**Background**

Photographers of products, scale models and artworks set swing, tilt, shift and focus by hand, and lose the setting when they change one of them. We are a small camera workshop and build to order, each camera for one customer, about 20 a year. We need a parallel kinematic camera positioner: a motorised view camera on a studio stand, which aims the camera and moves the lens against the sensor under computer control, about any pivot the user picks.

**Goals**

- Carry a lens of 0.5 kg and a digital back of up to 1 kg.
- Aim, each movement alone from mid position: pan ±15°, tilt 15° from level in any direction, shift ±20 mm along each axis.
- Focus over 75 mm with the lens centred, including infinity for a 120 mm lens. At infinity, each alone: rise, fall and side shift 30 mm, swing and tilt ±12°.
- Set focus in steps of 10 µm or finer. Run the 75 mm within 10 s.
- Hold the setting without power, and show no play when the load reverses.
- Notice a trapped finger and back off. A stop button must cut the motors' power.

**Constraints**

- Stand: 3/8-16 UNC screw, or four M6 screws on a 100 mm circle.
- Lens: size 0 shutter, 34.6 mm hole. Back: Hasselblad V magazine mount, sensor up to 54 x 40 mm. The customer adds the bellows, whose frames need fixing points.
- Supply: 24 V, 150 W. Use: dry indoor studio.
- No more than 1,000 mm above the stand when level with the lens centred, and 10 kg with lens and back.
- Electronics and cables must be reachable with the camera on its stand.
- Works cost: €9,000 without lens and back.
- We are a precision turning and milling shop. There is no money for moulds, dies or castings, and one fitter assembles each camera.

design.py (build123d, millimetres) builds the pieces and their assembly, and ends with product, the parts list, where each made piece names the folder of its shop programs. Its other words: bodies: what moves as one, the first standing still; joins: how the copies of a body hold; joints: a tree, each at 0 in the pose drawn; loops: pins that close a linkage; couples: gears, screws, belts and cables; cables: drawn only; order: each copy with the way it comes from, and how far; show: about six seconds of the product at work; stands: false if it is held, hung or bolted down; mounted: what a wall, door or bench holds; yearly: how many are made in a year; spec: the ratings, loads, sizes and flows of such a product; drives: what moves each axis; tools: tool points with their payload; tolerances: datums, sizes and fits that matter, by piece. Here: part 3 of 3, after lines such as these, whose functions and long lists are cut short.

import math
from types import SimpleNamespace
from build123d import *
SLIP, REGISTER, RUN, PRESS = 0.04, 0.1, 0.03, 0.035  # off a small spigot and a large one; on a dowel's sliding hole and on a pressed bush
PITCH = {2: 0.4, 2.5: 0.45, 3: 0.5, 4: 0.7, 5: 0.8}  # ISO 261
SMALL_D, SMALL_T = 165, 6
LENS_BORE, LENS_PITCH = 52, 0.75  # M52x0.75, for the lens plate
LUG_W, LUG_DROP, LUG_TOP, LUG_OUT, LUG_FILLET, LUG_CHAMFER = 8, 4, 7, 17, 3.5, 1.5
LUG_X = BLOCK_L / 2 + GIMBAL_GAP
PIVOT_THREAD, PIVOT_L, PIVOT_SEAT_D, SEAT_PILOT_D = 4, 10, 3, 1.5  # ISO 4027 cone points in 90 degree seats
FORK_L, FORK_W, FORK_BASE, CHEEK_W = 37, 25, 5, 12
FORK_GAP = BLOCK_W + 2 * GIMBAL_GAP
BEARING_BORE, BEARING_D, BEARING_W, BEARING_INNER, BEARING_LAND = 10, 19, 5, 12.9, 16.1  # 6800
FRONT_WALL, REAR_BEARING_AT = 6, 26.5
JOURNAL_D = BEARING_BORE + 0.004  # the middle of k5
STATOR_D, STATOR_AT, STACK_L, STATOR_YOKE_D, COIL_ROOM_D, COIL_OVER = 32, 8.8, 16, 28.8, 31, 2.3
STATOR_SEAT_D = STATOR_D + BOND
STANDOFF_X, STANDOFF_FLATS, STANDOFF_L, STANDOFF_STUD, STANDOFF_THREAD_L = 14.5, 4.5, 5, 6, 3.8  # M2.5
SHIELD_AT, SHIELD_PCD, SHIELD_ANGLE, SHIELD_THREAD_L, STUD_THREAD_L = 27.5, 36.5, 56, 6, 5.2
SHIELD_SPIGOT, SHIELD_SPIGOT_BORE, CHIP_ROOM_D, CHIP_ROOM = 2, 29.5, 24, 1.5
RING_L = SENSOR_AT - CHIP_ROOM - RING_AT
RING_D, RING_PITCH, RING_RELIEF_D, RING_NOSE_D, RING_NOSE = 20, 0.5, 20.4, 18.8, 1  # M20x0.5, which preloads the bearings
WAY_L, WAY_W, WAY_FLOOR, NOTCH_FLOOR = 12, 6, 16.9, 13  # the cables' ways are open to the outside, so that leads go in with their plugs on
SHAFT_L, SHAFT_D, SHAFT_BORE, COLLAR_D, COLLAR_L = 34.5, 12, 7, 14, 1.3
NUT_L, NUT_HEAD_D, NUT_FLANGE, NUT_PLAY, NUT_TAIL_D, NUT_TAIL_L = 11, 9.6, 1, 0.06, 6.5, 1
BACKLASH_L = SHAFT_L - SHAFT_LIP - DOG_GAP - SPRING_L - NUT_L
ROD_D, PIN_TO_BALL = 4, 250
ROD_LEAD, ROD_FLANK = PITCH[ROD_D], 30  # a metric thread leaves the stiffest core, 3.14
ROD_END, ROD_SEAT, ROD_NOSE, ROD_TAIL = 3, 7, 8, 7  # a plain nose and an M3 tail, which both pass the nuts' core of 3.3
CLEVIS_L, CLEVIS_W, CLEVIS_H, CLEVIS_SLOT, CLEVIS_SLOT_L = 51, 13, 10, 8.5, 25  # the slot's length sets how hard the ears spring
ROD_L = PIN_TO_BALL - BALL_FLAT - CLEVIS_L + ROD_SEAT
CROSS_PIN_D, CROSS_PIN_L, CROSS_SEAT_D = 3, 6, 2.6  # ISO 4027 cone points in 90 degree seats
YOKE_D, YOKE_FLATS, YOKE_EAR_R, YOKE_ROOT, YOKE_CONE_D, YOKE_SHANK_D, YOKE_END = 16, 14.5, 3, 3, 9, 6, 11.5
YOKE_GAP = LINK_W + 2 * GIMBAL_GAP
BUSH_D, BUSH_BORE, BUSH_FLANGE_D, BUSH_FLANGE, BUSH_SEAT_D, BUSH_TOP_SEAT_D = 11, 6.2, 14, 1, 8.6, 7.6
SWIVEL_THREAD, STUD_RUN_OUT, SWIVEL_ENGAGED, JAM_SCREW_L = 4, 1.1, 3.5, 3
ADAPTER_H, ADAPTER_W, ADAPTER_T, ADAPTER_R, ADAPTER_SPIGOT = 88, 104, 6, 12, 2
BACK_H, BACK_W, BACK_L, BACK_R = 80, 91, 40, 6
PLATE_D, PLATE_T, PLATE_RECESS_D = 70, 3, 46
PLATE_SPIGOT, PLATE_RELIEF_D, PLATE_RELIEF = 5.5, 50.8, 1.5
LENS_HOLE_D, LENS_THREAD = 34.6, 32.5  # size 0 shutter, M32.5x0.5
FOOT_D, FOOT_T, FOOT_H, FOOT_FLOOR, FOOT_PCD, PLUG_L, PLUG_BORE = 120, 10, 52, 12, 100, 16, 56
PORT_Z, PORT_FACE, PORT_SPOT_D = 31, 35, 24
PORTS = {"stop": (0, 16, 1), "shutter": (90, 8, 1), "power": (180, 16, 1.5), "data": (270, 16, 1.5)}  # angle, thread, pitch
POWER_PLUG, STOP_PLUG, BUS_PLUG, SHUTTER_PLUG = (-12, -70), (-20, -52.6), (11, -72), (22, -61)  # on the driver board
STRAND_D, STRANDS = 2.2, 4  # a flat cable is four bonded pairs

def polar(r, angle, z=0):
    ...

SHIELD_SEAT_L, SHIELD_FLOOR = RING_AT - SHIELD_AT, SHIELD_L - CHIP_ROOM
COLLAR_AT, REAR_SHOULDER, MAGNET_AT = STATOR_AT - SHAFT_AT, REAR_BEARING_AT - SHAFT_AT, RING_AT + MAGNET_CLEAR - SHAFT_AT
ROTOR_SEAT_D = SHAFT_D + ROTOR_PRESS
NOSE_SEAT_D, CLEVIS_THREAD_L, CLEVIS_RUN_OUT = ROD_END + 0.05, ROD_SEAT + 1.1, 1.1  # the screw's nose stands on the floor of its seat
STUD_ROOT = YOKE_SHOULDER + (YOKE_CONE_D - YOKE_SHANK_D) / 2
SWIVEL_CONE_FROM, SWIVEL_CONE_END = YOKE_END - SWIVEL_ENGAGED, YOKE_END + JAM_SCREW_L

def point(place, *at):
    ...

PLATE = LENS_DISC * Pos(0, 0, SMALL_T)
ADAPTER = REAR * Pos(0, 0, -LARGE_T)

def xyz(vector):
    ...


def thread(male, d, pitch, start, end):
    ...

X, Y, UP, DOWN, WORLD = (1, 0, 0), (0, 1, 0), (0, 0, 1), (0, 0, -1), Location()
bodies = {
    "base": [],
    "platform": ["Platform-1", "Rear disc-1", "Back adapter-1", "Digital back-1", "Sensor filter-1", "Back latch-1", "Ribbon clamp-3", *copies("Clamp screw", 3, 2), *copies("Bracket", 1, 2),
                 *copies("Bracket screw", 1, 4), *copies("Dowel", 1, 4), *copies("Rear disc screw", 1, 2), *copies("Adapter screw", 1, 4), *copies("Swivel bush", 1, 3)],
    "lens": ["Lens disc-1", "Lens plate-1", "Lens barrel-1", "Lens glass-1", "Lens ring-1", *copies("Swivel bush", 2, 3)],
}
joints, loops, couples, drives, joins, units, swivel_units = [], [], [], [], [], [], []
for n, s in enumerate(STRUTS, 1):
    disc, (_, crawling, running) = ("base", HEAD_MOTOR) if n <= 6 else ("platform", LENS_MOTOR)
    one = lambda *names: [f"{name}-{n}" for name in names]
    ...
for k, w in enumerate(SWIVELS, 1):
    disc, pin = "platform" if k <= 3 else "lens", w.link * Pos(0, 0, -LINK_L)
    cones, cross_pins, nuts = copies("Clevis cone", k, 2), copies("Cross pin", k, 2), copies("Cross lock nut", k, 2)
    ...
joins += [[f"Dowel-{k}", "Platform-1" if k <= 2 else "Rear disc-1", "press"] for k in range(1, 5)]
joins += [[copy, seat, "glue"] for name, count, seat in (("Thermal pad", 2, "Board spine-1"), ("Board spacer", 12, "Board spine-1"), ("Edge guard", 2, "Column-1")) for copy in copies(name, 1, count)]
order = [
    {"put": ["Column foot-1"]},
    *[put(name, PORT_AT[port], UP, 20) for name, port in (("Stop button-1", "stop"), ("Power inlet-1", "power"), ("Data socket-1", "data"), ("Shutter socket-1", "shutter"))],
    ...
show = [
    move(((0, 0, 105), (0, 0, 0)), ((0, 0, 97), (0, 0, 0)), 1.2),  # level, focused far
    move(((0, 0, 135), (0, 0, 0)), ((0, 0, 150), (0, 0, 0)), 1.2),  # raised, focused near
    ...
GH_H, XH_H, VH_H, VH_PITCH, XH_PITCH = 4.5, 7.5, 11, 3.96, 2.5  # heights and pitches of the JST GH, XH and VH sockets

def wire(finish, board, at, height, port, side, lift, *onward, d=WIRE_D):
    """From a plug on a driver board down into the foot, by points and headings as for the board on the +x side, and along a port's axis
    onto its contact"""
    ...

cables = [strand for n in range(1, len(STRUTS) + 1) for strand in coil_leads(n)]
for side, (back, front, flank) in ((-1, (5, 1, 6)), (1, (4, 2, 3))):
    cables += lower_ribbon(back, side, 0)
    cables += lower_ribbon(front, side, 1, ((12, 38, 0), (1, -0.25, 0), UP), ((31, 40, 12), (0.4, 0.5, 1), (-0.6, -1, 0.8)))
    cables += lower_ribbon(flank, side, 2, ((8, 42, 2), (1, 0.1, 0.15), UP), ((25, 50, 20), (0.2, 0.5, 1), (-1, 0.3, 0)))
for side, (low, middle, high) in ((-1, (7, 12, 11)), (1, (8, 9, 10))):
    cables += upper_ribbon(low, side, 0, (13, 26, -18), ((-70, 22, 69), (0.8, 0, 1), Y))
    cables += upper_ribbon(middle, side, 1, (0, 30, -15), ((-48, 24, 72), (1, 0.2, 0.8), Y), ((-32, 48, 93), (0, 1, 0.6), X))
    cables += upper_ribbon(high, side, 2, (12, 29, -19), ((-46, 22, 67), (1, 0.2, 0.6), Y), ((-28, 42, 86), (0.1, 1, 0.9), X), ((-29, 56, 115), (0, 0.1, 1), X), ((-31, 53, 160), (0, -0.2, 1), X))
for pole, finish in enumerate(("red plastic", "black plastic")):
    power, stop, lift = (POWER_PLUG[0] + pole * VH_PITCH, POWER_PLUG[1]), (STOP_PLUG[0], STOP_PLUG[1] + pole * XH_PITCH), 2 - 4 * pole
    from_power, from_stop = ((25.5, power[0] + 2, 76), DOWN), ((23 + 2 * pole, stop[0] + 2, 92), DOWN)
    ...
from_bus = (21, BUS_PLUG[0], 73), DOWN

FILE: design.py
cables += [wire("violet plastic", 1, BUS_PLUG, GH_H, "data", -1.5, 0, from_bus, ((17, 10, 54), (-0.4, -0.2, -1)), d=STRAND_D),
           wire("violet plastic", 2, BUS_PLUG, GH_H, "data", 1.5, 0, from_bus, ((20, -4, 57), (-0.1, -1, -0.4)), ((0, -24, 51), (-1, 0, -0.1)), ((-9, -15, 48), (0, 1, -0.4)), d=STRAND_D),
           wire("white plastic", 2, SHUTTER_PLUG, GH_H, "shutter", 0, 0, ((19.5, SHUTTER_PLUG[0] - 1, 85), DOWN), ((16, 17, 58), (-0.2, -0.3, -1)))]


def made(name, material="aluminium 6061-T6", finish="aluminium", **more):
    return {name: {"folder": name.split(",")[0].lower().replace(" ", "_"), "material": material, "finish": finish, **more}}


def bought(name, what, finish=None, material=None, grams=None, **more):
    return {name: {"bought": what, **{k: v for k, v in (("finish", finish), ("material", material), ("grams", grams)) if v}, **more}}


def female(d, start, end):
    return thread(False, d, PITCH[d], start, end)


def cone_screw(name, d, length, grams):
    return bought(name, f"cone point set screw ISO 4027 M{d} x {length}, hardened 45H", "blackened steel", "alloy steel 42CrMo4", grams, threads=[thread(True, d, PITCH[d], (0, 0, 0), (0, 0, 3 * d / 8 - length))])


def port_thread(name):
    return [thread(True, *PORTS[name][1:], (0, 0, 0), (0, 0, -8))]


BLACK, BRIGHT = "black anodised", "stainless steel"
MOTOR_KIT = "frameless hybrid stepper motor 32 x 16, 1.8 deg, 2 phases, 0.67 A, 0.13 N m"
LENS_UNIT = "view camera lens 120 mm f/5.6, size 0 mount"  # its flange goes from 89 to 176 before the sensor
BACK_UNIT = "medium format digital back, self-contained, Hasselblad V mount"
pieces = {
    **made("Column foot", finish=BLACK, threads=[thread(False, size, pitch, polar(PORT_FACE, a, PORT_Z), polar(PLUG_BORE / 2, a, PORT_Z)) for a, size, pitch in PORTS.values()]),
    **made("Column", finish=BLACK), **made("Service door", "aluminium 5052-H32", BLACK), **made("Column head", finish=BLACK), **made("Board spine"),
    **made("Base disc"), **made("Rear disc"), **made("Platform"), **made("Bracket"),
    **made("Lens disc", threads=[thread(False, LENS_BORE, LENS_PITCH, (0, 0, 0), (0, 0, SMALL_T))]),
    **made("Gimbal anchor", threads=[female(PIVOT_THREAD, (way * LUG_X, 0, 0), (way * LUG_OUT, 0, 0)) for way in (-1, 1)]),
    **made("Gimbal block", "brass C360", "brass"),
    **made("Motor fork", threads=[female(PIVOT_THREAD, (0, way * FORK_GAP / 2, FORK_L), (0, way * FORK_W / 2, FORK_L)) for way in (-1, 1)]),
    **made("Motor housing"), **made("Motor cover"), **made("Cable clamp"),
    **made("End shield", threads=[thread(False, RING_D, RING_PITCH, (0, 0, SHIELD_FLOOR), (0, 0, SHIELD_SEAT_L + RING_NOSE))]),
    **made("Preload ring, thread lock", "brass C360", "brass", threads=[thread(True, RING_D, RING_PITCH, (0, 0, RING_NOSE), (0, 0, RING_L))]),
    **made("Rotor shaft", "stainless steel 303", "stainless steel"),
    **made("Drive nut", "phosphor bronze", "bronze", threads=[thread(False, ROD_D, ROD_LEAD, (0, 0, -NUT_FLANGE), (0, 0, NUT_L))]),
    **made("Backlash nut", "phosphor bronze", "bronze", threads=[thread(False, ROD_D, ROD_LEAD, (0, 0, 0), (0, 0, BACKLASH_L))]),
    **made("Nut spring", "spring steel", "steel"),
    **made("Clevis", threads=[female(ROD_D, (0, 0, -CLEVIS_L), (0, 0, CLEVIS_THREAD_L - CLEVIS_L))]), **made("Clevis cone", "phosphor bronze", "bronze"), **made("End ball", "acetal (POM)", "black plastic"),
    **made("Swivel link", "brass C360", "brass"), **made("Swivel bush", "phosphor bronze", "bronze"),
    **made("Swivel yoke", "stainless steel 303", "stainless steel", threads=[thread(True, SWIVEL_THREAD, PITCH[SWIVEL_THREAD], (0, 0, YOKE_END), (0, 0, STUD_ROOT + STUD_RUN_OUT)),
                                                                             *[female(CROSS_PIN_D, (way * YOKE_GAP / 2, 0, 0), (way * YOKE_FLATS / 2, 0, 0)) for way in (-1, 1)]]),
    **made("Swivel cone", "stainless steel 303", "stainless steel", threads=[female(SWIVEL_THREAD, (0, 0, SWIVEL_CONE_FROM), (0, 0, SWIVEL_CONE_END))]),
    **made("Lens plate", finish=BLACK, threads=[thread(True, LENS_BORE, LENS_PITCH, (0, 0, -PLATE_RELIEF), (0, 0, -PLATE_SPIGOT))]),
    **made("Back adapter", finish=BLACK), **made("Ribbon clamp", "acetal (POM)", "black plastic"),
    **made("Sensor board", "FR4", "green plastic"), **made("Driver board", "FR4", "green plastic"),
    **bought("Stator", MOTOR_KIT, "blackened steel", "steel", 36), **bought("Stator winding", MOTOR_KIT, "copper", "copper", 16),
    **bought("Rotor", MOTOR_KIT, "steel", "steel", 23),
    **bought("Bearing inner ring", "BEARING 6800"), **bought("Bearing outer ring", "BEARING 6800"),
    **bought("Lead screw", "precision lead screw M4x0.7, rolled, with a plain nose of 3 and an M3 tail with a hexagon socket", "#55565a steel", "stainless steel 304", 17, threads=[
        thread(True, ROD_D, ROD_LEAD, (0, 0, 0), (0, 0, -ROD_L)), thread(True, ROD_END, PITCH[ROD_END], (0, 0, -ROD_L), (0, 0, -ROD_L - ROD_TAIL))]),
    **bought("Encoder magnet", "ring magnet NdFeB N35H 14 x 9 x 3.5, diametrically magnetised, epoxy coated", "black paint", "steel", 2.4),
    **bought("Lens barrel", LENS_UNIT, BLACK, "aluminium", 110, threads=[thread(True, LENS_THREAD, 0.5, (0, 0, 0), (0, 0, -8))]), **bought("Lens glass", LENS_UNIT, "#0b1418 plastic", "glass", 50),
    **bought("Lens ring", "lens retaining ring M32.5x0.5", BLACK, "aluminium", 4, threads=[thread(False, LENS_THREAD, 0.5, (0, 0, 1.5), (0, 0, -3))]),
    **bought("Digital back", BACK_UNIT, "black paint", "aluminium", 547), **bought("Sensor filter", BACK_UNIT, "#0c3c3c plastic", "glass", 5), **bought("Back latch", BACK_UNIT, BRIGHT, "stainless steel 304", 3),
    **bought("Stop button", "emergency stop switch, latching, 2 NC, 24 V 5 A, M16x1", "red plastic", "PA6", 25, threads=port_thread("stop")),
    **bought("Power inlet", "M12 T-coded panel connector 24 V 12 A", "nickel", "brass", 20, threads=port_thread("power")),
    **bought("Data socket", "M12 A-coded panel connector, RS485", "nickel", "brass", 18, threads=port_thread("data")),
    **bought("Shutter socket", "M8 panel connector, shutter trigger", "nickel", "brass", 6, threads=port_thread("shutter")),
    **bought("Edge guard", "self-adhesive edge protection strip, 3 mm wall", "black rubber", "rubber EPDM", 0.8),
    **bought("Standoff, thread lock", "hexagon standoff M2.5 x 5, male and female", "nickel", "brass", 0.8, threads=[
        thread(True, 2.5, PITCH[2.5], (0, 0, 0), (0, 0, -STANDOFF_STUD)), female(2.5, (0, 0, STANDOFF_L), (0, 0, STANDOFF_L - STANDOFF_THREAD_L))]),
    **bought("Board spacer", "spacer 6 x 3.2 x 3", "aluminium", "aluminium", 0.2), **bought("Thermal pad", "self-adhesive thermal gap pad 38 x 60 x 3.5, squeezed to 3, 3 W/mK", "grey rubber", "silicone", 17),
    **bought("Column screw", "ISO7380 M5x8", "blackened steel"), **bought("Door screw", "ISO7380 M3x5", "blackened steel"),
    **bought("Spine screw", "ISO10642 M3x20"), **bought("Board screw", "ISO4762 M3x10"), **bought("Clamp screw", "ISO4762 M3x16"),
    **bought("Base screw", "ISO10642 M5x16", BRIGHT), **bought("Bracket screw", "ISO10642 M5x12", BRIGHT), **bought("Rear disc screw", "ISO10642 M5x14", BRIGHT), **bought("Dowel", "ISO2338 4x10"),
    **bought("Adapter screw", "ISO10642 M4x12", "blackened steel"), **bought("Anchor screw, thread lock", "ISO10642 M3x10", BRIGHT), **bought("Fork screw, thread lock", "ISO4762 M2.5x10", BRIGHT),
    **bought("Shield screw, thread lock", "ISO4762 M2x14", BRIGHT), **bought("Cover screw, thread lock", "ISO10642 M2.5x5", BRIGHT), **bought("Clevis set screw, thread lock", "ISO4026 M3x5", BRIGHT),
    **cone_screw("Pivot screw", PIVOT_THREAD, PIVOT_L, 0.8), **bought("Pivot lock nut", "ISO4035 M4", BRIGHT), **cone_screw("Cross pin", CROSS_PIN_D, CROSS_PIN_L, 0.25), **bought("Cross lock nut", "ISO4035 M3", BRIGHT),
    **bought("Clevis pin", "ISO7380 M3x22", BRIGHT), **bought("Clevis lock nut", "ISO4035 M3", BRIGHT), **bought("Cable clamp screw, thread lock", "ISO4762 M2x8", BRIGHT),
    **bought("Swivel jam screw", "ISO4026 M4x3", "blackened steel"),
}


def fits(datum, *features):
    """A piece's seating face, and its round features as (radius, height, size)."""
    return {"datums": [list(datum)], "features": [{"at": [0, r, z], "size": size} for r, z, size in features]}


tolerances = {
    "Rotor shaft": fits((0, SHAFT_D / 2 - 0.5, BEARING_W), (JOURNAL_D / 2, BEARING_W / 2, "js5"), (JOURNAL_D / 2, REAR_SHOULDER + BEARING_W / 2, "js5"),
                        (ROTOR_SEAT_D / 2, COLLAR_AT + STACK_L / 2, "js5"), (SHAFT_BORE / 2, NUT_L, "H7")),
    "Drive nut": fits((0, ROD_D, 0), ((SHAFT_BORE + PRESS) / 2, NUT_L / 2, "js7")),
    "Motor housing": fits((0, -SHIELD_PCD / 2, 0), (BEARING_D / 2, FRONT_WALL / 2, "H6"), (-STATOR_SEAT_D / 2, STATOR_AT + STACK_L / 2, "H6")),
    "End shield": fits((0, -NOTCH_FLOOR + 1, 0), (BEARING_D / 2, SHIELD_SEAT_L / 2, "H6")),
    "Swivel bush": fits((0, BUSH_FLANGE_D / 2 - 0.5, 0), ((BUSH_D + PRESS) / 2, SMALL_T / 2, "js7")),
}
tolerances["End shield"]["features"].append({"at": [STATOR_SEAT_D / 2, 0, -SHIELD_SPIGOT / 2], "size": "js6"})

product = {
    "name": "Double hexapod camera positioner",
    "yearly": 20,
    "pieces": pieces,
    "bodies": bodies,
    "joins": joins,
    "joints": joints,
    "loops": loops,
    "couples": couples,
    "drives": drives,
    "tools": [{"on": "Lens plate-1", "at": xyz(point(PLATE, 0, 0, PLATE_T)), "payload_kg": 0.5},
              {"on": "Digital back-1", "at": xyz(point(ADAPTER, 0, 0, -ADAPTER_T - BACK_L / 2)), "payload_kg": 0.45}],  # what a back of 1 kg weighs more than this one
    # Rails. 24 V, 6.3 A from an external 150 W supply: power inlet, red and black wires (0.75 mm2), J1 and a 3 A fuse on each driver board.
    #   Motor rail 24 V, 2.5 A a board: J2, yellow wires, one of the stop button's two opening contacts, and back; the logic stays on.
    #   3.3 V, 0.5 A: a step-down converter on each board, for its STM32G0B1, RS485 transceiver and six angle sensors.
    # Motors 1 to 6 (board 1) and 7 to 12 (board 2): a DRV8461 each, J11 to J16, grey flat cable (four pairs of 0.14 mm2), sensor board, red and blue
    #   coil leads. A fixed divider caps the current, and is sized at the least friction, 0.08, which gives the most force. On board 2, whose motors are
    #   at the user's hands, the cap is 0.25 A a phase: a strut stalls at 125 N, under the 140 N that a finger bears. On board 1 JP1 is bridged, and the cap
    #   is 0.43 A. In moves and in homing the controller turns that down, to 0.26 A at a crawl and 0.36 A at full speed, so that the torque stays at
    #   0.051 N m and a head strut stalls at 135 N, 0.4 of the 340 N that would buckle a screw at full length. The whole cap, 250 N at most, serves only to
    #   back a strut out of a stall. The screws lock themselves, so there are no brakes, and at rest the drivers halve the current: a motor then takes 0.2 W.
    # Encoders: an MA730 under each sensor board reads the rotor's angle from beside the ring magnet, and sends it through the same flat cable to a timer
    #   of the microcontroller. Its bias current trim (BCT 129, for a field ratio of 2) is written once through the board's SPI pads. The strut then makes
    #   one slow turn, and the controller keeps the reading of each of the 200 steps, which leaves an error of 0.2 degrees.
    #   A rotor that lags half a step more than its worked-out load explains stops all twelve struts and backs the move off. After the stop button the
    #   controller backs off first; without power, the forked key turns a rotor back by hand.
    #   The turns are stored at each rest and checked against the angles at power-up, so the struts are homed only when new or after service: they creep
    #   out together until each ball meets its cover. That gives the turn, and the angle the step.
    # Host and the boards' shared clock: data socket, violet cables, J3. Shutter: optocoupler on board 2, J4, white cable, shutter socket.
    # The back has its own cell and shutter. Its release cable, the supply's lead and the bellows, whose frames screw to the three free M3 threads
    #   in the rear disc and in the lens disc, are fitted by the user and left off
    # Two-hand box: in the host's lead, fed by its USB; the boards run a move only while it reports both buttons held, but back off without it. It is loose, and left off too
    "cables": cables,
    "order": order,
    "show": show,
    "stands": False,
    "mounted": ["Column foot-1"],
    "tolerances": tolerances,
    "spec": {"grams": 8400, "volts": 24, "watts": 150},  # the mass is an estimate: 5 to 6 kg of mechanism, with column, boards, lens and back; the watts are the supply's
}
